Smallholders, gardeners and stable owners move soil, gravel, bagged feed and paving over lawns, yards and rough tracks. They work alone. A wheelbarrow makes them carry part of the load, and a plain wagon has to be emptied with a shovel. They need a four-wheeled garden dump cart: a hand cart pulled and steered by one long handle, with a tub that one person can release, tip and lower again.

The cart lives outdoors in sun, rain, mud and frost, and is rinsed with a hose. It must go through an 800 mm garden gate. It sells in the middle of the market, so cost matters, but it must not feel flimsy. Planned volume is 60,000 a year.

The maker is a general garden and yard equipment firm. It has presses, saws, tube and wire forming, machining, welding and paint lines, and plastics moulding of several kinds. Foundries, forges, cold-forming shops, timber and textile suppliers and the usual catalogue trade are within reach.

| Need | Target or limit |
|---|---|
| Load hauled, spread over the floor | at least 320 kg, nothing left bent |
| Hand force to start tipping 135 kg | at most 350 N |
| Tipping angle | at least 80°; the empty tub stays up by itself, all four wheels on the ground |
| Tub volume, level | at least 60 litres |
| Width over the wheels | at most 800 mm |
| Mass, empty | at most 22 kg |
| Steering, tub down | at least 60° each way |
| Height the pulling hand can reach on the handle | at least 750 mm |
| Pull on the handle | 350 N without damage |
| Tub release | one hand, at most 40 N; latches itself when the empty tub is lowered |

**Design reasoning**

**What the loads do to the cart**

I size the frame for 3,560 N, 13% over the 320 kg asked. The load's centre lies about 200 mm ahead of the tub's hinge. The front axle is 522 mm ahead of the hinge and the rear wheels are 35 mm behind it, so the rear pair carries 3,560 × 322 / 557 = 2,060 N, or 1,030 N a wheel. The handle and its joints are sized for a pull of 400 N. Rough ground adds the worst case: one wheel hanging free.

**Where the tub hinges**

The hinge position sets the lifting force, the tipping angle and the ground clearance together. Hanging the tub on the rear axle itself would save a frame joint. But that axis is only 127 mm up, so at 90° the tub could overhang it by barely 120 mm. The load's centre would then lie about 360 mm ahead of the hinge, and 135 kg would need some 570 N at the grip.

I put the hinge at the rear ends of the rails instead, 285 mm up. The tub's rim reaches 280 mm behind it, almost a third of its length, and balances part of the load. The lift is 1,324 N × 0.20 / 0.67 = 395 N, plus about 15 N for the tub: 410 N. That is still over the limit.

Moving the hinge about 50 mm forward would cure it, but the tipped rim, 5 mm off the ground, would then strike. Raising the frame by as much would lift a full load higher over a front track of 505 mm. Stopping the tub at 80° would also make room, but the rear wall, a 33° chute at 90°, would flatten to 23° and hold damp soil. I keep 90°, so the hinge must move at least 50 mm forward under the tub, for 1,324 N × 0.15 / 0.62 + 15 N = 335 N, and the frame rise by more. Wheel loads and side stability then have to be reworked, and the lift measured: a load centred 10 mm further forward adds 21 N and would miss again, so the shift must be settled for the foremost load.

**Standing up with the tub tipped**

The upright tub hangs behind the hinge, so it stays up. Two short arms set the rear wheels 61 mm behind the axle tube, which keeps the cart on four wheels. The hinge plate's flanges meet the rear arch at 90° and form the stop.

**Frame and rear axle**

The rails are 20 × 20 × 2 mm square tube in S355, joined by three welded cross members. The lowered tub's floor and hinge plate lie on them. I estimate 185 MPa in the rails at the strut holes under full load, and about 330 MPa with a wheel off the ground, against a yield of 355. This needs a proof load.

The rear arch is bent from the same tube and welded to a 25 × 25 × 2.5 mm axle tube. Two angle struts run from the axle tube to the rails and stop the axle from swinging under the frame. Wherever bolts clamp the arch, the axle tube or the rails at the struts, a steel crush tube keeps the walls from caving in.

**Steering under the load**

Separate steered wheels would need two pivots, two knuckles and a track rod. I turn the whole front axle about one 16 mm kingpin. The tyres reach 254 mm up and pass below the frame with about 20 mm to spare.

A nylon pad, 72 mm across, carries the weight between steel plates. When one front wheel hangs free, 1,500 N on the other, 253 mm out, makes 380 Nm. Borne some 25 mm from the pin's axis, that pulls the pin with about 15 kN, or 180 MPa in its M12 thread. So the pin is welded to both walls of the front member, and its lock nut is set to 0.2 mm of play, which lets the pad's rim bear before the pin bends.

**A handle that clears the tub**

The tow bar and clevis put the handle's pin 226 mm ahead of the kingpin. That is 66 mm in front of the release handle, so the pull handle can stand upright. The shaft is 20 × 2 mm round tube. At its bend, a 400 N pull acts 50 mm off the line from pin to grip: 20 Nm, or about 47 MPa with the direct pull.

**Release and lift in one movement**

A separate lever would need a second hand. Here an orange loop at the tub's front rocks 12° on a cross pin and swings its hook off a catch on the front member. Then its heels land on the latch bracket, and the same pull lifts the tub. The hook reaches 6.3 mm under the catch.

The return spring gives 15.7 Nmm a degree. Preloaded by 25°, it holds the grip, 85 mm from the pin, with 4.6 N; fully open, with the grip 77 mm ahead of the pin, it needs about 7.5 N. A preload of 56° would keep the empty tub from latching by its own weight when there is grit: that takes about 24 N, and the tub gives about 20 N. At 25° it takes 24 N × 37 / 68 = 13 N. Whether so light a spring keeps the hook on its catch must be tested on rough tracks.

**Tub and other mouldings**

The tub has about 1 m² of wall. In 1 mm steel that weighs 7.9 kg; in 3 mm polypropylene, about 2.7 kg. Steel would take the cart from 18 kg to about 23 kg, over the limit, and would rust where it chips. At 60,000 a year an injection mould pays for itself. It asks for even walls, draft and no undercuts, so the rim turns down and is ribbed from below. The release handle and D-grip are polypropylene too, cored from both flanks with slides in the mould.

**Wheels for soft ground**

Solid wheels would cut into a lawn. Pneumatic 4.10/3.50-4 tyres at 2 bar spread 1,030 N over about 50 cm², and each is rated for 136 kg, which covers level ground but not a wheel hanging free at full load: the other rear tyre then bears 2,060 N, or 210 kg. The tyre maker must allow that for short spells, or a stronger tyre be chosen. The rims are two drawn steel dishes welded to a hub tube with two pressed-in ball bearings.

**How the steel is made**

- Straight tubes are sawn and drilled; the arches and shaft are bent on formers, with holes clear of the bends.
- Hinge plate, bracket, clevis, struts and catch are stamped and folded, each from one thickness.
- Stubs, kingpin and hinge bolts are cold headed.
- Frames are MIG welded in jigs and powder coated, so running fits allow for the coat.

Tyres, inner tubes, bearings, tube plugs, the clevis pin with its R clip, split pins, washers, nuts, screws and all bolts except the hinge bolts are bought.

**Putting it together**

1. Weld and coat the chassis, axles, shaft and rims.
2. Press in the bearings; fit inner tubes and tyres.
3. Insert the crush tubes, bolt on the rear axle and fit the struts.
4. Add pad, front axle, washer and lock nut to the kingpin.
5. Pin the release handle and spring to the bracket, and screw that to the tub.
6. Bolt the hinge plate to the tub and fit the hinge bolts.
7. Fit the wheels, then the pull handle.

**Check against the brief**

| Target | Verdict |
|---|---|
| 320 kg hauled | missed on rough ground: the kingpin's lower weld yields locally with a wheel off the ground, and a stone may dent the pad; a rear tyre is then loaded past its rating; the rails stay below yield by the sums, to be tested |
| 350 N to start tipping 135 kg | missed: about 410 N; 350 N tips about 110 kg |
| 80° tip, stays up, four wheels down | met: 90°, empty |
| 60 litres | met: about 70, up to the dips in the rim |
| 800 mm wide | met: 695 mm over the rear tyres |
| 22 kg | met: 18 kg |
| 60° steering | met, also with the handle upright: at 60° its pin is 522 + 226 × cos 60° = 635 mm ahead of the hinge, the tub's front edge 619 mm |
| 750 mm hand height | met: the grip's bar reaches about 920 mm |
| 350 N pull | to be tested; the shaft is lightly stressed at 400 N |
| 40 N release | met: about 7.5 N from the spring |
| Latches itself | to be tested: when gritty about 13 N needed, about 20 N available; when clean an estimated 7 to 10 N needed |
| Life outdoors | to be tested: steel is coated or zinc plated and the polypropylene UV-stabilised, but rust inside the tubes and toughness in frost aren't shown |
| Mid-market cost | not shown: parts, tooling and assembly have yet to be priced |

Weak spots, all still open:

- The tipped rim clears the ground by only 5 mm, and about 50 Nm of load left in the tub rocks the cart back onto it. The frame must rise further than the hinge moves, and the wheel arms' length be worked out again.
- The tipping stop is steel on steel, without a pad. It needs a rubber buffer.
- At full load, a stone of 40 mm or more may dent the pad's outer ribs, and a wheel off the ground brings the kingpin's lower weld to local yield. A wider pad and plates must bear the load further out, and hang lower under the raised frame, because the release hook's nose passes 1 mm in front of the present pad; their size and the weld's stress have to be worked out.
- The latch bracket yields a little at its slit roots on the first full dump. Rounder roots or thicker sheet must bring it below yield.

The model below has none of these changes yet, to hinge and frame, wheel arms, turntable, tipping stop and bracket, and all hold up its release. After them, the cart must be proof-loaded with one wheel hanging, and the latch spring tried with grit on the redrawn tub, which will press less on the catch.

design.py (build123d, millimetres) builds the pieces and their assembly, and ends with product, the parts list, where each made piece names the folder of its shop programs. Its other words: bodies: what moves as one, the first standing still; joins: how the copies of a body hold; joints: a tree, each at 0 in the pose drawn; after: joints that move first; holds_by: the pair that keeps a setting, or hand, or load; flexible: thin and springy; stops: copies that meet at the end of a range; rolls: how it runs on the floor; springs: their two ends; order: each copy with the way it comes from, and how far; show: about six seconds of the product at work; set: formed after fitting; slack: loose by nature, but captive; along: threaded on before the wire is fixed; bends: pressed aside as the other moves; carries: the load of its use; yearly: how many are made in a year; spec: the ratings, loads, sizes and flows of such a product. Part 1 of 2:

FILE: design.py
"""Garden dump cart, with its tub tipped upright. x runs forward from the tub's hinge."""
from functools import cache
from math import atan, cos, degrees, pi, radians, sin, sqrt, tan

from build123d import *


# Chassis
RAIL, RAIL_WALL, MEMBER_WALL, TUBE_R = 20, 2, 1.5, 3
RAIL_Y, HINGE_Z = 190, 285
RAIL_REAR, RAIL_FRONT = 2, 558
EYE_D, EYE_BORE, EYE_L = 16, 12, 21.4  # hinge eye, welded into the rail's notched end
SHOULDER_D, SHOULDER_L, HINGE_THREAD, HINGE_THREAD_L, HINGE_HEAD = 11.7, 25, 8, 14, 10  # the hinge bolt has an M10's head
REAR_X, MIDDLE_X, KING_X, FRONT_W, FRAME_WALL = 26, 268, 522, 45, 2
ARCH_BOLT_Y, STRUT_X, STRUT_HOLE, NUT_HOLE = 120, 165, 14.25, 17
NUT_HOLE_DEPTH = 9  # clears the side walls as far down as the nut's hexagon reaches
CRUSH_M8, CRUSH_M10, CRUSH_WALL, CRUSH_ROOM = 12, 14, 1.5, 0.5  # tubes that the bolts clamp through
M6_HOLE, M8_HOLE, M10_HOLE = 6.6, 9, 10.5
CAP_L, CAP_WALL, CAP_END, CAP_GRIP, CAP_BEAD = 14, 1.2, 2, 0.3, 0.25
CATCH_W, CATCH_T, CATCH_LEG, CATCH_LIP, CATCH_BEND = 110, 2, 14, 12, 110
RAIL_TOP, RAIL_UNDER, MEMBER_L = HINGE_Z + RAIL / 2, HINGE_Z - RAIL / 2, 2 * RAIL_Y - RAIL

# Axles
AXLE, AXLE_WALL, AXLE_Z = 25, 2.5, 127
PLUG_T, PLUG_L, PLUG_WALL = 2, 10, 1.5  # plugs in the open tube ends
REAR_LEG_Y, REAR_BEND_R, WHEEL_X, ARM_END = 225, 60, -35, 20  # axle arms
FRONT_LEG_Y, FRONT_BEND_R, FRONT_LEG_END = 172.5, 55, 108
STUB_D, STUB_HOLE, STUB_OUT, SPLIT_D = 15.7, 16, 89, 3.2  # coated, the stub slides in a 16 mm bearing
COLLAR_D, COLLAR_L, COLLAR_R, STUB_CHAMFER = 22, 24, 0.5, 0.5
STRUT_T, STRUT_W, STRUT_FLANGE, STRUT_ANGLE, STRUT_END, STRUT_R, FOOT_BOLT_Y = 2.5, 24, 22, 45.5, 10.5, 10.5, 188
TOW_END, BRACE_REACH, STEERED = 195, 88, 4.5
CLEVIS_T, CLEVIS_GAP, CLEVIS_H, CLEVIS_L, CLEVIS_NOSE, CLEVIS_HOLE_X = 3, 32, 34, 48, 9, 31

# Turntable and kingpin
PAD_AF, PAD_CLIP, PAD_H, PAD_WALL, PAD_LIP, PAD_RINGS = 72, 16, 9, 2.5, 3, (15.5, 22, 28.5)
DISC_T, DISC_D, DISC_HOLE, SEAT_L, SEAT_W = 5, 72, 17, 62, 66  # steel plates over the pad, and on both sides of the arch
SEAT_HOLE = 24  # room for the fillet that welds the kingpin to the front member's lower wall
KING_D, KING_HOLE, KING_HEAD, KING_HEAD_H, KING_THREAD, KING_THREAD_L = 16, 16.5, 24, 4, 12, 21
KING_PLAY, KING_TAKE_UP = 0.2, 1.5  # the lock nut is set to this play, so a rocking axle bears on the pad's rim before it can bend the pin
PAD_Z = RAIL_UNDER - DISC_T - PAD_H
TOW_Z = PAD_Z - DISC_T - AXLE / 2
KING_GRIP = RAIL_TOP - TOW_Z + AXLE / 2 + DISC_T + KING_PLAY
KING_L = KING_GRIP - KING_TAKE_UP

# Pull handle
SHAFT_D, SHAFT_WALL, SHAFT_R = 20, 2, 50
TAPER_X, TAPER_L = 2, 1.2 * SHAFT_D  # the squeezed end's taper is short
FOOT_L, FOOT_ANGLE, SHAFT_BEND, SHAFT_L = 92, 31, 38, 415
SLEEVE_D, SLEEVE_WALL, SLEEVE_L, PIN_D, PIN_L, CLIP_D = 16, 2.5, 31, 10, 45, 2.5
PIN_HEAD, PIN_HEAD_H, PIN_HOLE, CLIP_Z = 14, 3, 3.2, PIN_L - 4.5  # DIN 1434
GRIP_T, GRIP_L, GRIP_WALL, SOCKET_L, GRIP_BOLTS = 28, 189, 2.4, 70, (15, 54)
GRIP_EDGE = [(-10, 16), (33, 18), (57, 31), (119, 104), (163, 104), (210, 80)]  # along the shaft, half width
GRIP_WINDOW = [(74, 21), (129, 87), (158, 89), (210, 64)]
LATTICE_PITCH, LATTICE_START, RIB_T, CORE_DRAFT = 40, 20, 1.6, 0.6

# Wheels: z is the axle, outward from the tyre's middle
TYRE_W, CROWN_R, SIDE_R, TYRE_WALL, TREAD_H, TREAD_PITCHES, BEAD_Z = 84, 60, 35, 2.8, 2.5, 32, 17
TREAD_ROWS = [(1, 10, 0), (12.5, 21, 0), (24, 33, 0.5)]  # from, to, stagger in pitches
SIDE_ROWS = [(103, 108, 0.5), (96, 100.5, 0.5)]  # low blocks on the sidewall, by radius
BEAD_RING_R, BEAD_RING = 68, 0.7  # the fitting line on the sidewall
RIM_T, RIM_R, RIM_H, SEAT_R, HEEL_R = 1.2, 60, 28, 50.5, 3.5  # SEAT_R: the 4 inch bead seat of a 4.10/3.50-4 tyre
LIP_R, LIP_H, LIP_DRAFT = 5, 5, 5  # the flange rolls away from the tyre
WELL_X, WELL_H, WELL_R, BOSS_R, BOSS_H = 36, 14, 9, 28, 2.5  # a well for fitting the tyre
HUB_D, HUB_WALL, HUB_IN, HUB_OUT, HUB_BORE = 40, 3, -41, 7, 34.95  # press seat for 16 x 35 x 11 flanged bearings
BEARING_D, BEARING_W, BEARING_FLANGE, BEARING_FLANGE_T, BEARING_RING, BEARING_PROUD = 35, 11, 38, 1.5, 23, 0.5
BEARING_BORE, END_PLAY = 16, 1.5
VALVE_HOLE, VALVE_FOOT, VALVE_D, VALVE_CAP, VALVE_Z, VALVE_L = 11.5, 11.2, 8, 12, 7, 30  # TR13 valve and its rim hole
KNEE_R = SEAT_R - 0.7
WELL_SLOPE = (KNEE_R - WELL_X) / WELL_H
BEARING_FACE = BEARING_FLANGE_T + BEARING_PROUD
WHEEL_OUT = COLLAR_L + END_PLAY / 2 + BEARING_FACE - HUB_IN
WASHER_OUT = WHEEL_OUT + HUB_OUT + BEARING_FACE + END_PLAY / 2
SPLIT_OUT = WASHER_OUT + 3 + SPLIT_D / 2

# Tub: drawn lying down, about the hinge axis
WALL, FLOOR_Z, RIM_Z, FLOOR_R = 3, 12, 231, 12
LAND_H, LAND_REAR, LAND_FRONT, LAND_Y, LAND_R = FLOOR_Z - RAIL / 2, 90, 560, 199, 60  # ahead of the hinge plate the floor steps down onto the frame
FLOOR_FRONT, FLOOR_REAR, FRONT_SLOPE, REAR_SLOPE, CORNER_R = 579, -116, 5, 33, 55
SIDE = [(FLOOR_Z, 216), (55, 220), (75, 228), (155, 238), (190, 246), (RIM_Z + 1, 248)]  # height, half width
CHANNELS, CHANNEL_H, CHANNEL_RUN, CHANNEL_FADE = [(-124, 92), (0, 90), (124, 92)], 5, 6, 2  # middle, width
RIM_X, RIM_L, RIM_W, RIM_CORNER, SKIRT_H, TUB_DRAFT = 167, 894, 536, 85, 20, 1
DIP_PITCH, DIP_L, DIP_H, DIP_RUN, RIM_RIB_PITCH, RIM_RIB_H = 283, 78, 11, 8, 94, 14
POCKET_X, POCKET_Y, POCKET_W, POCKET_H, POCKET_ROOM, POCKET_SLOT, FRONT_POCKET_PROUD = 167, 164, 58, 67, 16, (40, 5), 4
RECESS = (22, 115, 130)  # depth, half widths at its bottom and mouth
HOOK_RECESS, HOOK_RECESS_Z, GATE_D, SPRUE_D = (27, 66, 80), 40, 12, 6

# Hinge plate
PLATE_T, PLATE_FRONT, PLATE_REAR, PLATE_PLAY, PLATE_CORNER, PLATE_WINDOW, PLATE_HOLE = 2, 88, -73, 1.5, 10, 40, 8.5
PLATE_BOLTS = [*((70, y) for y in (-RAIL_Y, -62, 62, RAIL_Y)), (-55, -RAIL_Y), (-55, RAIL_Y)]  # rear pair
NUT_HOLE_X = PLATE_BOLTS[0][0] - 0.3  # the nut enters the rail on an arc, a little behind where it ends
PLATE_Y, FLANGE_H = RAIL_Y + RAIL / 2 + PLATE_PLAY + PLATE_T, FLOOR_Z + REAR_X - RAIL / 2

# Latch: the handle is drawn about its pivot
PIVOT_Z, PIVOT_H, PIVOT_D, PIVOT_HOLE, PIVOT_BOSS, LATCH_OPEN = 67, 21.5, 8, 8.5, 14, 12
PIVOT_HEAD, PIVOT_HEAD_H, PIVOT_L, PIVOT_SPLIT_D, PIVOT_PLAY = 13, 2.5, 225, 2.5, 1.5
BRACKET_T, BRACKET_FRONT, BRACKET_REAR, BRACKET_Y, WING_Y, EAR_W = 4, -25, 116, 82, 105, 26  # ears and wings
BRACKET_BOLTS = [(x, s * y) for x, y in ((-11, 62), (38, 66), (102, 66)) for s in (-1, 1)]
BAR, BAR_R, ARM_Y, LATCH_WALL, HEEL_X = (85, 32), 14, 84, 2.2, 26
CELL_PITCH, CELL_X, CELL_RIB, CELL_CORNER = 18, -3, 1.2, 2
FLANK, PIVOT_Y = [(60, 110), (12, 110), (-22, 94), (-58, 61), (-100, 51)], 108  # height, half width
HOOK_TIP, HOOK_NOTCH, HOOK_LAND = (-29.1, -60.2), (-20.3, -63.4), 1
NOSE, NOSE_R = [(-21, -90), (-10, -90), (1, -66)], 6  # a short barb and a steep ramp, so that the empty tub's weight shuts the latch
REST_X, CROSS_REAR, CROSS_NOSE = -20, 16, 40
NOTCH_W, NOTCH_Z, GUIDE_H, GUIDE_GAP, GUIDE_FROM, GUIDE_TO = 24, -23, 3.5, 3, 23, 35  # two ribs below the notch keep the spring in place
WIRE, COIL_R, COILS, COIL_PITCH, LEG_ANGLE, LEG_L, PRELOAD = 2.2, 6.5, 6, 2.6, 20, 30, 25  # spring

# Standard fasteners: across flats, head, nut, nut with its insert; bore, outside, thickness
HEX = {6: (10, 4, 5.2, 7), 8: (13, 5.3, 6.8, 9.2), 10: (16, 6.4, 8.4, 11.4), 12: (18, 7.5, 10.8, 14.4)}
WASHER = {6: (6.4, 12, 1.6), 8: (8.4, 16, 1.6), 10: (10.5, 20, 2), 12: (13, 24, 2.5), 16: (17, 30, 3)}
WIDE_WASHER = {6: (6.4, 18, 1.6), 8: (8.4, 24, 2)}  # ISO 7093, on the tub's plastic
SMALL_WASHER, THICK_WASHER = (8.4, 15, 1.6), (8.4, 21, 4)  # ISO 7092 enters the rail; DIN 7349 holds a strut's foot flat up to its knee
BUTTON = {6: (10.5, 3.3), 8: (14, 4.4)}
UP, DOWN = (Align.CENTER, Align.CENTER, Align.MIN), (Align.CENTER, Align.CENTER, Align.MAX)


def tand(angle):
    return tan(radians(angle))


def polar(r, angle):
    return Vector(r * cos(radians(angle)), r * sin(radians(angle)))


def both_sides(half):
    return [*half, *((x, -y) for x, y in reversed(half))]


RECESS_SEAT = Plane((FLOOR_FRONT - RECESS[0] + (PIVOT_Z - FLOOR_Z) * tand(FRONT_SLOPE), 0, PIVOT_Z), z_dir=(1, 0, -tand(FRONT_SLOPE)), x_dir=(tand(FRONT_SLOPE), 0, 1))
PIVOT = RECESS_SEAT.from_local_coords((0, 0, PIVOT_H))
TIP = 90  # from upright down onto the frame


# ---------------------------------------------------------------- chassis and axles
def box_section(plane, w, h, wall):
    with BuildSketch(plane) as section:
        RectangleRounded(w, h, TUBE_R)
        RectangleRounded(w - 2 * wall, h - 2 * wall, TUBE_R - wall, mode=Mode.SUBTRACT)
    return section.sketch


def make_rail():
    with BuildPart() as rail:
        extrude(box_section(Plane.YZ.offset(RAIL_REAR), RAIL, RAIL, RAIL_WALL), RAIL_FRONT - RAIL_REAR)
        with Locations(Plane.XZ):
            Hole(EYE_D / 2)
            with Locations((STRUT_X, 0)):
                Hole(STRUT_HOLE / 2)
        with Locations((NUT_HOLE_X, 0, RAIL / 2)):  # takes a hinge plate nut when the tub is down
            Hole(NUT_HOLE / 2, NUT_HOLE_DEPTH)
    return rail.part


def make_hinge_eye():
    return ring(EYE_BORE, EYE_D, EYE_L)


def make_hinge_bolt():
    """A shoulder bolt: its nut is drawn tight on the shoulder, and the hinge stays free."""
    with BuildPart() as bolt:
        add(hexagon(HINGE_HEAD, HEX[HINGE_HEAD][1]), rotation=(0, 0, 30))
        Cylinder(SHOULDER_D / 2, SHOULDER_L, align=DOWN)
        Cylinder(HINGE_THREAD / 2, SHOULDER_L + HINGE_THREAD_L, align=DOWN)
    return bolt.part


def cross_tube(length, w, h, wall, hole=0, hole_ys=()):
    with BuildPart() as tube:
        extrude(box_section(Plane.XZ, w, h, wall), length / 2, both=True)
        for y in hole_ys:
            with Locations((0, y)):
                Hole(hole / 2)
    return tube.part


def make_rear_member():
    with BuildPart() as member:
        add(cross_tube(MEMBER_L, RAIL, RAIL, MEMBER_WALL, M8_HOLE, (-ARCH_BOLT_Y, ARCH_BOLT_Y)))
        with GridLocations(0, 2 * ARCH_BOLT_Y, 1, 2):
            Cylinder((CRUSH_M8 + CRUSH_ROOM) / 2, RAIL, align=DOWN, mode=Mode.SUBTRACT)
    return member.part


def make_middle_member():
    return cross_tube(MEMBER_L, RAIL, RAIL, MEMBER_WALL)


def make_front_member():
    return cross_tube(MEMBER_L, FRONT_W, RAIL, FRAME_WALL, KING_D, (0,))


def make_axle_tube():
    with BuildPart() as tube:
        add(cross_tube(2 * REAR_LEG_Y + AXLE, AXLE, AXLE, AXLE_WALL, M8_HOLE, (-FOOT_BOLT_Y, FOOT_BOLT_Y)))
        with GridLocations(0, 2 * FOOT_BOLT_Y, 1, 2):
            Cylinder((CRUSH_M8 + CRUSH_ROOM) / 2, AXLE, align=UP, mode=Mode.SUBTRACT)
    return tube.part


def make_axle_arm():
    """Sets the rear wheel back, so that the cart stands when the tub is up."""
    with BuildPart() as arm:
        extrude(box_section(Plane.YZ.offset(-ARM_END), AXLE, AXLE, AXLE_WALL), ARM_END + REAR_X - AXLE / 2 - WHEEL_X)
        with Locations(Plane.XZ):
            Hole(STUB_HOLE / 2)
    return arm.part


def arch(size, wall, leg_y, drop, radius):
    with BuildPart() as tube:
        with BuildLine(Plane.YZ) as path:
            FilletPolyline((-leg_y, -drop), (-leg_y, 0), (leg_y, 0), (leg_y, -drop), radius=radius)
        sweep(box_section(Plane((0, -leg_y, -drop)), size, size, wall), path.wire())
    return tube.part


REAR_ARCH_Z = RAIL_UNDER - RAIL / 2
REAR_DROP, FRONT_DROP = REAR_ARCH_Z - AXLE_Z - AXLE / 2, TOW_Z - FRONT_LEG_END


def make_rear_arch():
    with BuildPart() as part:
        add(arch(RAIL, FRAME_WALL, REAR_LEG_Y, REAR_DROP, REAR_BEND_R))
        with GridLocations(0, 2 * ARCH_BOLT_Y, 1, 2):
            Hole(M8_HOLE / 2)
            Cylinder((CRUSH_M8 + CRUSH_ROOM) / 2, RAIL, align=UP, mode=Mode.SUBTRACT)
    return part.part


# Each crush tube goes in along its bolt, through a hole that keeps it in line; the arch's also dowels it to the rear member.
ARCH_CRUSH_L, FOOT_CRUSH_L, RAIL_CRUSH_L = 2 * RAIL - MEMBER_WALL - FRAME_WALL, AXLE - AXLE_WALL, RAIL


def make_crush_tube(d, length):
    return ring(d - 2 * CRUSH_WALL, d, length)


def make_front_arch():
    with BuildPart() as part:
        add(arch(AXLE, AXLE_WALL, FRONT_LEG_Y, FRONT_DROP, FRONT_BEND_R))
        Hole(DISC_HOLE / 2)
        with Locations(Plane.XZ), Locations((0, AXLE_Z - TOW_Z)):
            Hole(STUB_HOLE / 2)
    return part.part


def make_tow_bar():
    with BuildPart() as bar:
        extrude(box_section(Plane.YZ.offset(AXLE / 2), AXLE, AXLE, AXLE_WALL), TOW_END - AXLE / 2)
    return bar.part


BRACE_L = BRACE_REACH * sqrt(2) - AXLE


def make_brace():
    with BuildPart() as brace:
        extrude(box_section(Plane.YZ, AXLE, AXLE, AXLE_WALL), BRACE_L, both=True)
        for end in (-1, 1):
            split(bisect_by=Plane((end * BRACE_L / 2, 0, 0), z_dir=(-end, 1, 0)))
    return brace.part


def make_plug():
    bore = AXLE - 2 * AXLE_WALL
    with BuildPart() as plug:
        with BuildSketch():
            RectangleRounded(AXLE, AXLE, TUBE_R)
        extrude(amount=PLUG_T)
        fillet(plug.edges().group_by(Axis.Z)[-1], 1)
        with BuildSketch():  # ribs
            RectangleRounded(bore + 0.04, bore + 0.04, 1)
            Rectangle(bore - 2 * PLUG_WALL, bore - 2 * PLUG_WALL, mode=Mode.SUBTRACT)
        extrude(amount=-PLUG_L)
    return plug.part


def make_stub():
    """The collar spaces the wheel, stiffens the root and takes a fillet weld; the tail is plug welded."""
    with BuildPart() as stub:
        with Locations((0, 0, -AXLE)):
            Cylinder(STUB_D / 2, AXLE + STUB_OUT, align=UP)
        chamfer(stub.edges().filter_by(GeomType.CIRCLE), STUB_CHAMFER)
        Cylinder(COLLAR_D / 2, COLLAR_L, align=UP)
        fillet(stub.edges().filter_by_position(Axis.Z, COLLAR_L, COLLAR_L).sort_by(SortBy.RADIUS)[0], COLLAR_R)
        with Locations(Plane.XZ), Locations((0, SPLIT_OUT)):
            Hole(SPLIT_D / 2)
    return stub.part


def channel(plane, length, half, height, t):
    """A U of sheet, its back on z = 0, bent at a radius of one thickness."""
    with BuildPart() as u:
        with BuildSketch(plane):
            for inset, mode in ((0, Mode.ADD), (t, Mode.SUBTRACT)):
                with Locations((0, height)):
                    RectangleRounded(2 * (half - inset), 2 * (height - inset), 2 * t - inset, mode=mode)
            split(bisect_by=Plane.XZ.offset(-height))
        extrude(amount=length)
    return u.part


def make_clevis():
    with BuildPart() as clevis:
        add(channel(Plane.YZ.offset(-CLEVIS_H / 2), CLEVIS_H, CLEVIS_GAP / 2 + CLEVIS_T, CLEVIS_L, CLEVIS_T))
        chamfer(clevis.edges().filter_by(Axis.Y).group_by(Axis.Z)[-1], CLEVIS_NOSE)
        with Locations(Plane.XZ), Locations((0, CLEVIS_HOLE_X)):
            Hole(M10_HOLE / 2)
    return clevis.part


# The strut's flange lies on z = 0 and runs along x from the corner of its foot; its web stands at the outer side.
FOOT_Z, STRUT_Y = AXLE_Z + AXLE / 2, RAIL_Y + RAIL / 2 - STRUT_FLANGE
STRUT_L = (HINGE_Z - FOOT_Z - STRUT_W / 2 * cos(radians(STRUT_ANGLE))) / sin(radians(STRUT_ANGLE))
STRUT_KNEE_X = STRUT_X - STRUT_L * cos(radians(STRUT_ANGLE)) + STRUT_W / 2 * sin(radians(STRUT_ANGLE))
STRUT_FOOT, FOOT_HOLE = STRUT_KNEE_X - REAR_X + AXLE / 2, STRUT_KNEE_X - REAR_X
WEB_START, WEB_TAIL, FLANGE_END, EAR_FOOT = 9, -4, STRUT_L - 26, 2.5 * STRUT_T  # bend reliefs at foot and ear


def make_strut(side):
    t, foot = STRUT_T, Plane.XY.rotated((0, STRUT_ANGLE, 0))
    with BuildPart() as strut:
        with BuildSketch(Plane.XZ):
            with BuildLine():
                FilletPolyline(polar(STRUT_FOOT, 180 - STRUT_ANGLE), (0, 0), (FLANGE_END, 0), radius=2 * t)
                offset(amount=t, side=Side.LEFT)
            make_face()
        extrude(amount=-side * (STRUT_FLANGE - t))
        with BuildSketch(Plane.YZ.offset(WEB_START)):
            with BuildLine():
                FilletPolyline((side * t, 0), (side * (STRUT_FLANGE + t), 0), (side * (STRUT_FLANGE + t), STRUT_W), radius=2 * t)
                offset(amount=t, side=Side.LEFT if side > 0 else Side.RIGHT)
            make_face()
        extrude(amount=FLANGE_END - WEB_START)
        with BuildSketch(Plane.XZ.offset(-side * STRUT_FLANGE)) as ear:
            Polygon((FLANGE_END, EAR_FOOT), (FLANGE_END + 8, EAR_FOOT), (FLANGE_END + 12, 0), (STRUT_L + STRUT_END, 0), (STRUT_L + STRUT_END, STRUT_W), (FLANGE_END, STRUT_W), align=None)
            fillet(ear.vertices().group_by(Axis.X)[-1], STRUT_R)
            with Locations((STRUT_L, STRUT_W / 2)):
                Circle(M10_HOLE / 2, mode=Mode.SUBTRACT)
            Polygon((WEB_START, EAR_FOOT), (WEB_START, STRUT_W), (WEB_TAIL, STRUT_W), align=None)
        extrude(amount=-side * t)
        with Locations(foot), Locations((-FOOT_HOLE, side * (FOOT_BOLT_Y - STRUT_Y))):
            Cylinder(M8_HOLE / 2, 3 * t, mode=Mode.SUBTRACT)
    return strut.part


def make_right_strut():
    return make_strut(-1)


def make_left_strut():
    return make_strut(1)


def make_catch():
    """The leg lies on the front member; the lip is square to the line to the latch pin, so uplift can't cam the hook off."""
    with BuildPart() as catch:
        with BuildSketch(Plane.YZ):
            with BuildLine():
                leg = Line((-CATCH_LEG, 0), (0, 0))
                bend = JernArc(leg @ 1, leg % 1, 2 * CATCH_T, CATCH_BEND)
                PolarLine(bend @ 1, CATCH_LIP, CATCH_BEND)
                offset(amount=CATCH_T, side=Side.LEFT)
            make_face()
        extrude(amount=CATCH_W / 2, both=True)
    return catch.part

def make_rail_cap():
    """Soft: it stretches over the rail and grips with a bead."""
    with BuildPart() as cap:
        with BuildSketch():
            RectangleRounded(RAIL + 2 * CAP_WALL, RAIL + 2 * CAP_WALL, TUBE_R + CAP_WALL)
        extrude(amount=CAP_L, taper=CORE_DRAFT)
        fillet(cap.edges().group_by(Axis.Z)[-1], 1)
        with BuildPart(mode=Mode.SUBTRACT):
            with BuildSketch():
                RectangleRounded(RAIL - CAP_GRIP, RAIL - CAP_GRIP, TUBE_R)
            extrude(amount=CAP_L - CAP_END, taper=CORE_DRAFT)
            extrude(box_section(Plane.XY.offset(CAP_END), RAIL, RAIL, CAP_GRIP / 2 + CAP_BEAD), CAP_END, mode=Mode.SUBTRACT)
    return cap.part

def make_kingpin():
    with BuildPart() as pin:
        Cylinder(KING_HEAD / 2, KING_HEAD_H, align=UP)
        fillet(pin.edges().group_by(Axis.Z)[-1], 2)
        Cylinder(KING_D / 2, KING_L, align=DOWN)
        Cylinder(KING_THREAD / 2, KING_L + KING_THREAD_L, align=DOWN)
    return pin.part


def octagon(inset):
    a = PAD_AF / 2 - inset
    b = PAD_AF / 2 - PAD_CLIP - inset * tand(22.5)
    return both_sides([(a, b), (b, a), (-b, a), (-a, b)])


def make_seat_plate():
    with BuildPart() as plate:
        with BuildSketch():
            RectangleRounded(SEAT_L, SEAT_W, 2 * DISC_T)
            Circle(SEAT_HOLE / 2, mode=Mode.SUBTRACT)
        extrude(amount=DISC_T)
    return plate.part


def make_wear_disc():
    """One bears the pad and one the kingpin's washer; together they bridge the arch's hole."""
    return ring(DISC_HOLE, DISC_D, DISC_T)


def make_turntable():
    """A bearing pad whose ribs ride on the wear disc; two lips beside the seat plate keep it from turning."""
    with BuildPart() as pad:
        with BuildSketch(Plane.XY.offset(PAD_H)):
            Polygon(*octagon(0), align=None)
        extrude(amount=-PAD_H, taper=1)
        with BuildSketch():  # ribs
            Polygon(*octagon(PAD_WALL - 0.3), align=None)
            for r in reversed(PAD_RINGS):
                Circle(r + PAD_WALL / 2 - 0.2, mode=Mode.SUBTRACT)
                Circle(r - PAD_WALL / 2 + 0.2)
            Circle(KING_HOLE / 2 + PAD_WALL, mode=Mode.SUBTRACT)
            for angle in range(0, 180, 45):
                Rectangle(2 * PAD_AF, RIB_T, rotation=angle, mode=Mode.SUBTRACT)
        extrude(amount=PAD_H - PAD_WALL, taper=1, mode=Mode.SUBTRACT)
        with BuildSketch(Plane.XY.offset(PAD_H)), GridLocations(0, PAD_AF - PAD_WALL, 1, 2):
            Rectangle(PAD_AF - 2 * PAD_CLIP, PAD_WALL)
        extrude(amount=PAD_LIP, taper=1)
        Cone(KING_HOLE / 2 + 0.15, KING_HOLE / 2, PAD_H, align=UP, mode=Mode.SUBTRACT)
    return pad.part


# ---------------------------------------------------------------- pull handle
SHAFT_TURN = SHAFT_R * tand(SHAFT_BEND / 2)
SHAFT_LINE = Plane((FOOT_L, 0, 0), x_dir=(cos(radians(SHAFT_BEND)), 0, sin(radians(SHAFT_BEND))), z_dir=(-sin(radians(SHAFT_BEND)), 0, cos(radians(SHAFT_BEND))))


def make_shaft():
    """Along x from the clevis pin. The end is squeezed, then notched, so that it meets the sleeve as a hollow oval."""
    flat_w, round_start = pi * (SHAFT_D - SHAFT_WALL) / 2 + SHAFT_WALL, TAPER_X + TAPER_L
    with BuildPart() as shaft:
        for inset, mode in ((0, Mode.ADD), (SHAFT_WALL - 0.02, Mode.SUBTRACT)):
            with BuildSketch(Plane.YZ.offset(TAPER_X)):
                SlotOverall(flat_w - 2 * inset, 2 * (SHAFT_WALL - inset))
            with BuildSketch(Plane.YZ.offset(round_start)):
                SlotOverall(SHAFT_D - 2 * inset + 0.02, SHAFT_D - 2 * inset)
            loft(mode=mode)
        with BuildLine(Plane.XZ) as path:
            FilletPolyline((round_start, 0), (FOOT_L, 0), SHAFT_LINE.from_local_coords((SHAFT_L + SOCKET_L, 0, 0)), radius=SHAFT_R)
        with BuildSketch(Plane.YZ.offset(round_start)):
            Circle(SHAFT_D / 2)
            Circle(SHAFT_D / 2 - SHAFT_WALL, mode=Mode.SUBTRACT)
        sweep(path=path.wire())
        with Locations(Plane.XZ):
            Hole(SLEEVE_D / 2)
        with Locations(SHAFT_LINE), Locations(*[(SHAFT_L + x, 0) for x in GRIP_BOLTS]):
            Hole(M6_HOLE / 2, SHAFT_D)
    return shaft.part


def make_sleeve():
    return ring(SLEEVE_D - 2 * SLEEVE_WALL, SLEEVE_D, SLEEVE_L)


def inside(outline, wall):
    with BuildSketch() as smaller:
        add(outline)
        offset(amount=-wall)
    return smaller.sketch


def cored(outline, y_from, y_to):
    """The room that a drafted core leaves: outline lies in x and z, and shrinks on its way in along y."""
    with BuildPart() as room:
        extrude(outline, y_from - y_to, taper=CORE_DRAFT)
    return Plane.XZ.offset(-y_from) * room.part


@cache
def grip_plan():
    with BuildPart() as plan:
        with BuildSketch() as outline:
            Polygon(*both_sides(GRIP_EDGE), align=None)
            fillet(outline.vertices().filter_by_position(Axis.X, 1, GRIP_L), 20)
        extrude(amount=2 * GRIP_T, both=True)
    return plan.part


def grip_window(grow):
    with BuildPart() as window:
        with BuildSketch() as outline:
            Polygon(*both_sides(GRIP_WINDOW), align=None)
            fillet(outline.vertices().filter_by_position(Axis.X, 1, GRIP_L), 8)
            if grow:
                offset(amount=grow, kind=Kind.INTERSECTION)
        extrude(amount=GRIP_T, both=True, taper=-1)
    return window.part


def grip_socket(grow):
    with BuildPart() as socket:
        with Locations(Plane.YZ):
            Cone(SHAFT_D / 2 + 0.8 + grow, SHAFT_D / 2 + 0.1 + grow, SOCKET_L + grow, align=UP)
    return socket.part


GRIP_HALF = max(y for _, y in GRIP_EDGE)


def grip_side(inset):
    with BuildSketch() as side:
        with Locations((inset, 0)):
            Rectangle(GRIP_L - inset, GRIP_T - 2 * inset, align=(Align.MIN, Align.CENTER))
        with Locations((GRIP_L, 0)):
            Circle(GRIP_T / 2 - inset)
    return side.sketch


@cache
def grip_blank():
    with BuildPart() as blank:
        extrude(Plane.XZ * grip_side(0), GRIP_HALF, both=True)
        add(grip_window(0), mode=Mode.SUBTRACT)
        with Locations(Plane.XZ), Locations((GRIP_L, 0)):
            Cylinder(GRIP_T / 2, 2 * GRIP_HALF)
        add(grip_plan(), mode=Mode.INTERSECT)
    return blank.part


def grip_half_width(x):
    return next(a + (b - a) * (x - p) / (q - p) for (p, a), (q, b) in zip(GRIP_EDGE, GRIP_EDGE[1:]) if x <= q)


@cache
def grip_pockets():
    """The lattice in one flank, and half of the bar's bore."""
    with BuildSketch() as cells:
        add(grip_side(GRIP_WALL))
        with Locations(*[(LATTICE_START + k * LATTICE_PITCH, 0) for k in range(4)]):
            for lean in (-1, 1):
                Rectangle(2 * GRIP_T, RIB_T, rotation=lean * degrees(atan(GRIP_T / LATTICE_PITCH)), mode=Mode.SUBTRACT)
    with BuildPart() as pockets:
        for cell in cells.faces():
            mouth = grip_half_width(min(cell.bounding_box().max.X, GRIP_EDGE[3][0])) + 1
            add(cored(cell, mouth, max(mouth - 70, 5)))
        add([grip_window(GRIP_WALL), grip_socket(GRIP_WALL)], mode=Mode.SUBTRACT)
        add(cored(Pos(GRIP_L, 0) * Face(Wire.make_circle(GRIP_T / 2 - GRIP_WALL - 0.1)), GRIP_HALF + 1, GRIP_WALL / 2))
    return pockets.part


def make_grip():
    """Along x from the socket's mouth."""
    with BuildPart() as grip:
        add(grip_blank())
        add([grip_pockets(), grip_pockets().mirror(Plane.XZ), grip_socket(0)], mode=Mode.SUBTRACT)
        with Locations(*[(x, 0) for x in GRIP_BOLTS]):
            Hole(M6_HOLE / 2)
    return grip.part


# ---------------------------------------------------------------- tub
def front_recess(x, depth, bottom, mouth, top, inset):
    flare = (mouth - bottom) / depth
    with BuildPart() as recess:
        with BuildSketch(Plane((-LAND_H * tand(FRONT_SLOPE), 0, FLOOR_Z - LAND_H))) as outline:
            Polygon(*both_sides([(x - depth, bottom), (x + 10, mouth + 10 * flare)]), align=None)
            fillet(outline.vertices().group_by(Axis.X)[0], 6)
            if inset:
                offset(amount=inset)
        extrude(amount=(top + inset + LAND_H - FLOOR_Z) / cos(radians(FRONT_SLOPE)), dir=RECESS_SEAT.x_dir)
    return recess.part


def tub_form(inset):
    """All that lies within the tub's outer skin, or within its inner skin, one wall further in."""
    with BuildPart() as form:
        for z, half in SIDE:
            z = max(z, FLOOR_Z + inset)
            front = FLOOR_FRONT + (z - FLOOR_Z) * tand(FRONT_SLOPE) - inset
            rear = FLOOR_REAR - (z - FLOOR_Z) * tand(REAR_SLOPE) + inset / cos(radians(REAR_SLOPE))
            with BuildSketch(Plane.XY.offset(z)), Locations(((front + rear) / 2, 0)):
                RectangleRounded(front - rear, 2 * (half - inset), CORNER_R + (half - SIDE[0][1]) / 3 - inset)
        loft(ruled=True)
        fillet(form.edges().group_by(Axis.Z)[0], FLOOR_R - inset)
        with BuildSketch(Plane.XY.offset(FLOOR_Z + inset)) as land:
            Polygon(*both_sides([(LAND_FRONT, LAND_Y), (LAND_REAR, LAND_Y)]), align=None)
            fillet(land.vertices().group_by(Axis.X)[-1], LAND_R)
            if inset:
                offset(amount=-inset / 2)
        extrude(amount=-LAND_H, taper=45)
        with BuildSketch(mode=Mode.PRIVATE) as grooves:
            for y, w in CHANNELS:
                with Locations((y, 0)):
                    Polygon((-w / 2 - CHANNEL_RUN, -CHANNEL_H), (w / 2 + CHANNEL_RUN, -CHANNEL_H), (w / 2 - CHANNEL_RUN, CHANNEL_H), (CHANNEL_RUN - w / 2, CHANNEL_H), align=None)
            if inset:
                offset(amount=inset)
        extrude(Plane((FLOOR_REAR - 20, 0, FLOOR_Z), x_dir=(0, 1, 0), z_dir=(1, 0, 0)) * grooves.sketch, RIM_L, dir=(1, 0, 0), mode=Mode.SUBTRACT)
        down = Vector(tand(REAR_SLOPE + CHANNEL_FADE), 0, -1)  # the channels run out up the rear wall
        extrude(Plane((FLOOR_REAR, 0, FLOOR_Z), x_dir=(0, 1, 0), z_dir=down) * grooves.sketch, RIM_Z, dir=-down, mode=Mode.SUBTRACT)
        add(front_recess(FLOOR_FRONT, *RECESS, RIM_Z + 2, inset), mode=Mode.SUBTRACT)
        add(front_recess(FLOOR_FRONT - RECESS[0], *HOOK_RECESS, HOOK_RECESS_Z, inset), mode=Mode.SUBTRACT)
    return form.part


def under_rim(drop, bottom=0, margin=10):
    """All that lies more than drop below the rim's top, which has three dips a side."""
    half = DIP_L / 2 + min(drop, WALL) / 2
    dips = [(RIM_X + k * DIP_PITCH + x, RIM_Z - drop - z) for k in (-1, 0, 1) for x, z in ((-half, 0), (DIP_RUN - half, DIP_H), (half - DIP_RUN, DIP_H), (half, 0))]
    rear, front = RIM_X - RIM_L / 2 - margin, RIM_X + RIM_L / 2 + margin
    with BuildPart() as under:
        with BuildSketch(Plane.XZ):
            Polygon((front, bottom), (front, RIM_Z - drop), *reversed(dips), (rear, RIM_Z - drop), (rear, bottom), align=None)
        extrude(amount=RIM_W / 2 + margin, both=True)
    return under.part


def rim_edge(x, y, angle):
    """A plane on the rim's outer edge, with y pointing outward."""
    return Plane((RIM_X + x, y, RIM_Z), x_dir=polar(1, angle - 90))


POCKETS = [rim_edge(x, s * RIM_W / 2, s * 90) for x in (-POCKET_X, POCKET_X) for s in (-1, 1)] + [rim_edge(RIM_L / 2 + FRONT_POCKET_PROUD, s * POCKET_Y, 0) for s in (-1, 1)]
OUTWARD = (Align.CENTER, Align.MAX)


@cache
def tub_outside():
    corner_x, corner_y = RIM_L / 2 - RIM_CORNER, RIM_W / 2 - RIM_CORNER
    ribs = [(rim_edge(k * RIM_RIB_PITCH, s * RIM_W / 2, s * 90), 26, DIP_H * (k % 3 == 0)) for k in (-4, -3, -1, 0, 1, 3, 4) for s in (-1, 1)]
    ribs += [(rim_edge(RIM_L / 2, y, 0), 46, 0) for y in range(-90, 91, 36)] + [(rim_edge(-RIM_L / 2, y, 180), 30, 0) for y in range(-150, 151, 60)]
    for angle in (30, 60, 120, 150, 210, 240, 300, 330):
        at = polar(RIM_CORNER, angle)
        ribs.append((rim_edge(at.X + corner_x * at.X / abs(at.X), at.Y + corner_y * at.Y / abs(at.Y), angle), 30, 0))
    with BuildPart() as rim:
        with BuildSketch(Plane.XY.offset(RIM_Z)), Locations((RIM_X, 0)):
            RectangleRounded(RIM_L, RIM_W, RIM_CORNER)
        extrude(amount=-SKIRT_H - DIP_H, taper=TUB_DRAFT)
        with BuildPart(mode=Mode.SUBTRACT):
            with BuildSketch(Plane.XY.offset(RIM_Z)), Locations((RIM_X, 0)):
                RectangleRounded(RIM_L - 2 * WALL, RIM_W - 2 * WALL, RIM_CORNER - WALL)
            extrude(amount=-SKIRT_H - DIP_H, taper=-TUB_DRAFT)
            add(under_rim(WALL), mode=Mode.INTERSECT)
        add(under_rim(SKIRT_H), mode=Mode.SUBTRACT)
    with BuildPart() as outside:
        add([rim.part, tub_form(0)])
        for plane, length, dip in ribs:
            with BuildSketch(plane.offset(-dip - 1)), Locations((0, -1)):
                Rectangle(RIB_T + 0.3, length, align=OUTWARD)
        extrude(amount=-WALL - RIM_RIB_H, taper=TUB_DRAFT)
        with BuildSketch(*POCKETS), Locations((0, 1)):
            RectangleRounded(POCKET_W, 45, 3, align=OUTWARD)
        extrude(amount=-POCKET_H, taper=CORE_DRAFT)
        with Locations((RIM_X, 0, FLOOR_Z + CHANNEL_H)):  # what is left of the sprue
            Cone(GATE_D / 2 - 0.5, GATE_D / 2, 1, align=DOWN)
            Cone(SPRUE_D / 2, SPRUE_D / 2 + 0.1, CHANNEL_H + LAND_H, align=DOWN)
        add(under_rim(0), mode=Mode.INTERSECT)
    return outside.part


@cache
def tub_rooms():
    """The load space, the stake pockets with a niche behind each to keep the wall even, and the floor's holes."""
    with BuildPart() as rooms:
        add(tub_form(WALL))
        with BuildSketch(*POCKETS):
            with Locations((0, 1 - WALL)):
                RectangleRounded(POCKET_W - 2 * WALL, POCKET_ROOM, 1.5, align=OUTWARD)
            with Locations((0, 1.8 - 2 * WALL - POCKET_ROOM)):  # niche
                RectangleRounded(POCKET_W - 2 * WALL, 30, 1.5, align=OUTWARD)
        extrude(amount=WALL - POCKET_H, taper=CORE_DRAFT)
        with BuildSketch(*[plane.offset(WALL - POCKET_H) for plane in POCKETS]), Locations((0, 1 - WALL - POCKET_ROOM / 2)):
            SlotOverall(*POCKET_SLOT)
        extrude(amount=-WALL, taper=2)
        with Locations(*[(x, y, FLOOR_Z) for x, y in PLATE_BOLTS]):
            Cylinder(M8_HOLE / 2, WALL + 1, align=UP)
    return rooms.part


def make_tub():
    with BuildPart() as tub:
        add(tub_outside())
        add(tub_rooms(), mode=Mode.SUBTRACT)
        with Locations(RECESS_SEAT), Locations(*BRACKET_BOLTS):
            Hole(M6_HOLE / 2, 2 * WALL)
    return tub.part


def make_hinge_plate():
    """Its back on z = 0. It lies on the rails and the rear member; the windows clear the arch bolts' heads."""
    with BuildPart() as plate:
        add(channel(Plane.YZ.offset(PLATE_REAR), PLATE_FRONT - PLATE_REAR, PLATE_Y, FLANGE_H, PLATE_T))
        fillet(plate.edges().filter_by(Axis.Y).group_by(Axis.Z)[-1], PLATE_CORNER)
        with Locations(*PLATE_BOLTS):
            Hole(PLATE_HOLE / 2, PLATE_T)
        with Locations((REAR_X, -ARCH_BOLT_Y), (REAR_X, ARCH_BOLT_Y)):
            Hole(PLATE_WINDOW / 2, PLATE_T)
        with Locations(Plane.XZ), Locations((0, FLOOR_Z)):
            Hole(EYE_BORE / 2)
    return plate.part


# ---------------------------------------------------------------- latch
WING_X, BRACKET_NECK, BRACKET_CORNER, EAR_R = EAR_W / 2 + 1.5 * BRACKET_T, BRACKET_Y - 3 * BRACKET_T, 4, EAR_W / 2 - 1
RELIEF_R = 2.8  # rounds the root of the slit between ear and wing


def make_bracket():
    """The front edge stops the handle at rest; the wings stop its heels when it is pulled."""
    with BuildPart() as bracket:
        add(channel(Plane.YZ.offset(-EAR_W / 2), EAR_W, BRACKET_Y, PIVOT_H + EAR_W / 2, BRACKET_T))
        fillet(bracket.edges().filter_by(Axis.Y).group_by(Axis.Z)[-1], EAR_R)
        with BuildSketch() as base:
            Polygon(*both_sides([(BRACKET_REAR, WING_Y), (WING_X, WING_Y), (WING_X, BRACKET_NECK), (BRACKET_FRONT, BRACKET_NECK)]), align=None)
            fillet([v for v in base.vertices() if abs(v.Y) > BRACKET_Y or v.X < 0], BRACKET_CORNER)
        extrude(amount=BRACKET_T)
        fillet([e for e in bracket.edges().filter_by(Axis.Z) if abs(abs(e.center().Y) - BRACKET_NECK) < 0.01 and abs(e.center().X) < WING_X + 1], RELIEF_R)
        with Locations(*BRACKET_BOLTS):
            Hole(M6_HOLE / 2, BRACKET_T)
        with Locations(Plane.XZ), Locations((0, PIVOT_H)):
            Hole(PIVOT_HOLE / 2)
    return bracket.part


def on_bracket(x, turn=0):
    """The point of the handle that lies on the bracket at x when the handle is turned so far."""
    return Vector(BRACKET_T - PIVOT_H, x).rotate(Axis.Z, -FRONT_SLOPE - turn)


def spring_seat(along):
    return polar(COIL_R + WIRE / 2, 180 + LEG_ANGLE) + polar(along, 270 + LEG_ANGLE)


CROSS_TOP = spring_seat(CROSS_NOSE)
BAR_REAR = Vector(BAR) - (BAR_R, 0)
LATCH_PARTING = Plane.XZ * Pos(CROSS_TOP) * Rot(0, 0, Vector(1, 0).get_signed_angle(BAR_REAR - CROSS_TOP, Vector(0, 0, 1)))


def latch_cross():
    """The part of the profile that runs from arm to arm: nose, ramp and hook."""
    with BuildSketch() as cross:
        with BuildLine():
            nose = FilletPolyline(Vector(HOOK_TIP) - (0, HOOK_LAND), *NOSE, CROSS_TOP, radius=NOSE_R)
            Polyline(CROSS_TOP, spring_seat(CROSS_REAR), on_bracket(REST_X), HOOK_NOTCH, HOOK_TIP, nose @ 0)
        make_face()
    return cross.sketch


def latch_profile():
    """When the handle is pulled, its heel lies flat on the bracket's wing."""
    heel, top, under = on_bracket(HEEL_X, LATCH_OPEN), Vector(BAR) + polar(BAR_R, 90), Vector(BAR) + polar(BAR_R, 270)
    with BuildSketch() as profile:
        with BuildLine():
            Polyline(CROSS_TOP, spring_seat(CROSS_REAR), on_bracket(REST_X), on_bracket(EAR_W / 2, LATCH_OPEN), heel)
            TangentArc(top, heel, tangent=(-1, 0))
            ThreePointArc(top, Vector(BAR) + (BAR_R, 0), under)
            TangentArc(under, CROSS_TOP, tangent=(-1, 0))
        make_face()
        add(latch_cross())
    return profile.sketch


@cache
def latch_plan():
    with BuildPart() as plan:
        with BuildSketch(Plane.YZ) as outline:
            Polygon(*[(y, z) for z, y in both_sides(FLANK)], align=None)
            fillet(outline.vertices().filter_by_position(Axis.Y, FLANK[-2][0], FLANK[1][0]), 20)
        extrude(amount=120, both=True)
    return plan.part


def latch_window(grow):
    with BuildPart() as window:
        with BuildSketch(Plane(LATCH_PARTING * Rot(0, 90, 0) * Rot(0, 0, 90))):
            Polygon(*both_sides([(z, ARM_Y + grow + abs(z) * tand(2 * CORE_DRAFT)) for z in (-100, 0, 100)]), align=None)
        extrude(amount=150, both=True)
    return window.part


def latch_notch(grow):
    with BuildPart() as notch:
        with BuildSketch(Plane.XY.offset(NOTCH_Z - grow)):
            Rectangle(3 * PIVOT_H, NOTCH_W + 2 * grow)
        extrude(amount=PIVOT_H / 2, taper=-20)
    return notch.part


@cache
def latch_blank():
    with BuildPart() as blank:
        extrude(Plane.XZ * latch_profile(), FLANK[0][1], both=True)
        add(latch_window(0), mode=Mode.SUBTRACT)
        extrude(Plane.XZ * latch_cross(), FLANK[0][1], both=True)
        add(latch_notch(0), mode=Mode.SUBTRACT)
        with BuildSketch(*[Plane.XZ.offset(side * (GUIDE_GAP + RIB_T) / 2) for side in (-1, 1)]):
            Polygon(spring_seat(GUIDE_FROM), spring_seat(GUIDE_TO), spring_seat(GUIDE_FROM) + polar(GUIDE_H, LEG_ANGLE), align=None)
        extrude(amount=RIB_T / 2, both=True)
        with Locations(Plane.XZ), Locations(BAR):
            Cylinder(BAR_R, 2 * FLANK[0][1])
        add(latch_plan(), mode=Mode.INTERSECT)
        for side in (-1, 1):
            with Locations(Plane((0, side * PIVOT_Y, 0), z_dir=(0, -side, 0))):
                Cone(PIVOT_BOSS / 2 - 0.3, PIVOT_BOSS / 2 - 0.1, PIVOT_Y - FLANK[2][1], align=UP)
    return blank.part


def honeycomb(zone):
    """The cells that lie in a zone of the profile; the last ones run together round the bar."""
    cell_r = CELL_PITCH / sqrt(3)
    with BuildSketch() as cells:
        with Locations(*[(CELL_X + 1.5 * cell_r * i, CELL_PITCH * (j + i % 2 / 2)) for i in range(-2, 5) for j in range(-5, 4)]):
            RegularPolygon(cell_r - CELL_RIB / sqrt(3), 6)
        with Locations((CELL_X + 6 * cell_r, BAR[1])):
            Rectangle(3 * BAR_R, 3 * BAR_R, align=(Align.MIN, Align.CENTER))
        add(zone, mode=Mode.INTERSECT)
    return [cell for cell in cells.faces() if cell.area > 10]

@cache
def latch_pockets():
    """The honeycomb in one flank, half of the bar's bore, and the pivot's hole."""
    top = FLANK[0][1] + 1
    with BuildPart() as pockets:
        add([cored(cell, top, ARM_Y) for cell in honeycomb(inside(latch_profile(), LATCH_WALL))])
        add(latch_window(LATCH_WALL + 0.5), mode=Mode.SUBTRACT)
        with Locations(Plane.XZ.offset(-top)):
            Cone(PIVOT_BOSS / 2, PIVOT_BOSS / 2 + 0.3, top - ARM_Y, align=UP, mode=Mode.SUBTRACT)
        for cell in honeycomb(inside(latch_cross(), LATCH_WALL)):
            add(cored(offset(inside(cell, CELL_CORNER), CELL_CORNER, mode=Mode.PRIVATE), top, LATCH_WALL / 2))
        add(latch_notch(LATCH_WALL), mode=Mode.SUBTRACT)
        add(cored(Pos(BAR) * Face(Wire.make_circle(BAR_R - LATCH_WALL - 0.5)), top, LATCH_WALL / 2))
        with Locations(Plane.XZ.offset(-top)):
            Cone(PIVOT_HOLE / 2 + 0.3, PIVOT_HOLE / 2, top - ARM_Y, align=UP)
    return pockets.part


def make_release_handle():
    with BuildPart() as handle:
        add(latch_blank())
        add([latch_pockets(), latch_pockets().mirror(Plane.XZ)], mode=Mode.SUBTRACT)
    return handle.part


PIVOT_SPLIT_Z = 2 * PIVOT_Y + PIVOT_PLAY + WASHER[8][2] + PIVOT_SPLIT_D / 2

def make_latch_pin():
    with BuildPart() as pin:
        Cylinder(PIVOT_HEAD / 2, PIVOT_HEAD_H, align=UP)
        Cylinder(PIVOT_D / 2, PIVOT_L, align=DOWN)
        with Locations(Plane.XZ), Locations((0, -PIVOT_SPLIT_Z)):
            Hole(PIVOT_SPLIT_D / 2)
    return pin.part


# The fixed leg is just long enough to stand on the bracket.
LEG_LEAN = radians(LEG_ANGLE + FRONT_SLOPE)
FIXED_LEG = (PIVOT_H - BRACKET_T - (COIL_R + WIRE / 2) * cos(LEG_LEAN)) / sin(LEG_LEAN)
SPRING_TIPS = [(COIL_R, -FIXED_LEG, 0), (COIL_R, LEG_L, COILS * COIL_PITCH)]


def make_latch_spring():
    """A torsion spring that winds tighter as the latch opens."""
    with BuildPart() as spring:
        with BuildLine(mode=Mode.PRIVATE):
            coil = Helix(COIL_PITCH, COILS * COIL_PITCH, COIL_R)
        with BuildSketch(Plane(coil @ 0, z_dir=coil % 0)):
            Circle(WIRE / 2)
        sweep(path=coil, is_frenet=True)
        for x, y, z in SPRING_TIPS:
            with BuildSketch(Plane.XZ.offset(-y)), Locations((x, z)):
                Circle(WIRE / 2 - 0.02)
            extrude(amount=y * 1.02)
    return spring.part


# ---------------------------------------------------------------- wheels
def ring(bore, outside, height):
    with BuildPart() as part:
        Cylinder(outside / 2, height, align=UP)
        Hole(bore / 2)
    return part.part


def rim_line(start):
    """All that lies outboard of a rim half's face toward the tyre, as radius and height."""
    lip = RIM_R - LIP_H * tand(LIP_DRAFT)
    with BuildSketch() as section:
        Polygon((start, BOSS_H), (BOSS_R - 2 * BOSS_H, BOSS_H), (BOSS_R, 0), (WELL_X, 0), (KNEE_R, WELL_H), (SEAT_R, RIM_H), (lip, RIM_H),
                (lip + RIM_H * tand(LIP_DRAFT), 2 * RIM_H), (start, 2 * RIM_H), align=None)
        for x, radius in ((BOSS_R - 2 * BOSS_H, 5), (BOSS_R, 5), (WELL_X, WELL_R), (KNEE_R, WELL_R), (SEAT_R, HEEL_R), (lip, LIP_R)):
            fillet([v for v in section.vertices() if abs(v.X - x) < 1e-3], radius)
    return section.sketch


def rim_sides():
    """Sections of all that lies outboard of a rim half's two faces."""
    tyre_side = rim_line(-10)
    return tyre_side, inside(tyre_side, RIM_T)


def make_inner_rim():
    with BuildPart() as rim:
        with BuildSketch(Plane.XZ):
            add(rim_sides()[0])
            add(rim_sides()[1], mode=Mode.SUBTRACT)
            with Locations((HUB_D / 2, 0)):
                Rectangle(RIM_R, RIM_H + LIP_H, align=Align.MIN, mode=Mode.INTERSECT)
        revolve()
    return rim.part


VALVE = Plane((WELL_X + WELL_SLOPE * VALVE_Z, 0, VALVE_Z), z_dir=(-1, 0, WELL_SLOPE))


def make_outer_rim():
    with BuildPart() as rim:
        add(make_inner_rim())
        with Locations(VALVE):
            Cylinder(VALVE_HOLE / 2, 4 * RIM_T, mode=Mode.SUBTRACT)
    return rim.part


def make_hub():
    with BuildPart() as hub, Locations((0, 0, HUB_IN)):
        add(ring(HUB_BORE, HUB_D, HUB_OUT - HUB_IN))
    return hub.part


# The centres of the carcass's arcs
CROWN, SIDEWALL_Z = Vector(AXLE_Z - TREAD_H - CROWN_R, 0), TYRE_W / 2 - SIDE_R
SIDEWALL = CROWN + Vector(sqrt((CROWN_R - SIDE_R) ** 2 - SIDEWALL_Z**2), SIDEWALL_Z)


def balloon(grow):
    """The section within the carcass's outer face, grown or shrunk."""
    shoulder = SIDEWALL + (SIDEWALL - CROWN).normalized() * (SIDE_R + grow)
    with BuildSketch() as section:
        with BuildLine():
            TangentArc(CROWN + (CROWN_R + grow, 0), shoulder, tangent=(0, 1))
            wall = ThreePointArc(shoulder, SIDEWALL + (0, SIDE_R + grow), SIDEWALL - (SIDE_R + grow, 0))
            Line(wall @ 1, ((wall @ 1).X, 0))
            mirror(about=Plane.XZ)
        make_face()
    return section.sketch


def tyre_section():
    with BuildSketch() as section:
        add(balloon(0))
        with Locations((SEAT_R + 5, 0)):
            Rectangle(16, 2 * RIM_H)
        with Locations((BEAD_RING_R, 0)), GridLocations(0, 2 * (SIDEWALL_Z + sqrt(SIDE_R**2 - (SIDEWALL.X - BEAD_RING_R) ** 2)), 1, 2):
            Circle(BEAD_RING)
        with Locations((SEAT_R, 0)):
            Rectangle(30, 2 * BEAD_Z, mode=Mode.SUBTRACT)
        add(balloon(-TYRE_WALL), mode=Mode.SUBTRACT)
        with BuildSketch(mode=Mode.SUBTRACT):
            add(rim_line(0))
            mirror(about=Plane.XZ)
    return section.sketch


def tread_blocks():
    """One pitch of the tread."""
    pitch, blocks = 360 / TREAD_PITCHES, []
    rows = [((100, z0), (30, z1 - z0), TREAD_H, stagger, 0.82) for z0, z1, stagger in TREAD_ROWS]
    rows += [((r0, 30), (r1 - r0, 20), 0.8, stagger, 0.55) for r0, r1, stagger in SIDE_ROWS]
    for corner, size, height, stagger, share in rows:
        with BuildPart() as block:
            with BuildSketch(Plane.XZ):
                add(balloon(height))
                add(balloon(-1), mode=Mode.SUBTRACT)
                with Locations(corner):
                    Rectangle(*size, align=Align.MIN, mode=Mode.INTERSECT)
            revolve(revolution_arc=share * pitch)
        turn = (stagger - share / 2) * pitch
        blocks += [Rot(0, 0, turn) * block.part, Rot(180, 0, turn + pitch / 2) * block.part]
    return blocks


def make_tyre():
    with BuildPart() as tyre:
        revolve(Plane.XZ * tyre_section())
        with PolarLocations(0, TREAD_PITCHES):
            add(tread_blocks())
    return tyre.part


def make_inner_tube():
    """Inflated, it fills the tyre and the rim's well."""
    with BuildSketch() as section:
        add(balloon(-TYRE_WALL))
        Polygon(*both_sides([(CROWN.X, WELL_H), (KNEE_R + 1, WELL_H), (WELL_X + 1 + 2 * WELL_SLOPE, 2)]), align=None)
    with BuildPart() as tube:
        revolve(Plane.XZ * section.sketch)
        with Locations(VALVE.offset(-2)):
            Cone(VALVE_FOOT / 2, VALVE_D / 2, VALVE_L - VALVE_CAP + 2, align=UP)
        with Locations(VALVE.offset(VALVE_L)):
            Cylinder(VALVE_D / 2 + 0.6, VALVE_CAP, align=DOWN)
        revolve(Plane.XZ * inside(section.sketch, 1), mode=Mode.SUBTRACT)
    return tube.part


def ball_track(play):
    with BuildPart() as track:
        with Locations((0, 0, BEARING_FLANGE_T - BEARING_W)):
            Cylinder(BEARING_RING / 2 + play, BEARING_W + BEARING_PROUD, align=UP)
        with Locations((0, 0, BEARING_FLANGE_T - BEARING_W / 2)):
            Cylinder(BEARING_RING / 2 + 3 + play, 5 + 2 * play)
    return track.part


def make_bearing_outer():
    with BuildPart() as race:
        Cylinder(BEARING_FLANGE / 2, BEARING_FLANGE_T, align=UP)
        Cylinder(BEARING_D / 2, BEARING_W - BEARING_FLANGE_T, align=DOWN)
        add(ball_track(0.05), mode=Mode.SUBTRACT)
    return race.part


def make_bearing_inner():
    with BuildPart() as race:
        add(ball_track(0))
        Hole(BEARING_BORE / 2)
    return race.part


# ---------------------------------------------------------------- bought fasteners
def hexagon(d, height):
    with BuildPart() as part:
        with BuildSketch():
            RegularPolygon(HEX[d][0] / 2, 6, major_radius=False, rotation=30)
        extrude(amount=height)
        with BuildPart(mode=Mode.INTERSECT):
            Cone(HEX[d][0] / 2 + height / tand(35), HEX[d][0] / 2, height, align=UP)
    return part.part


def make_bolt(d, length):
    with BuildPart() as bolt:
        add(hexagon(d, HEX[d][1]))
        Cylinder(d / 2, length, align=DOWN)
    return bolt.part


def make_screw(d, length):
    head, height = BUTTON[d]
    with BuildPart() as screw:
        Cylinder(head / 2, height, align=UP)
        fillet(screw.edges().group_by(Axis.Z)[-1], 0.8 * height)
        Cylinder(d / 2, length, align=DOWN)
    return screw.part
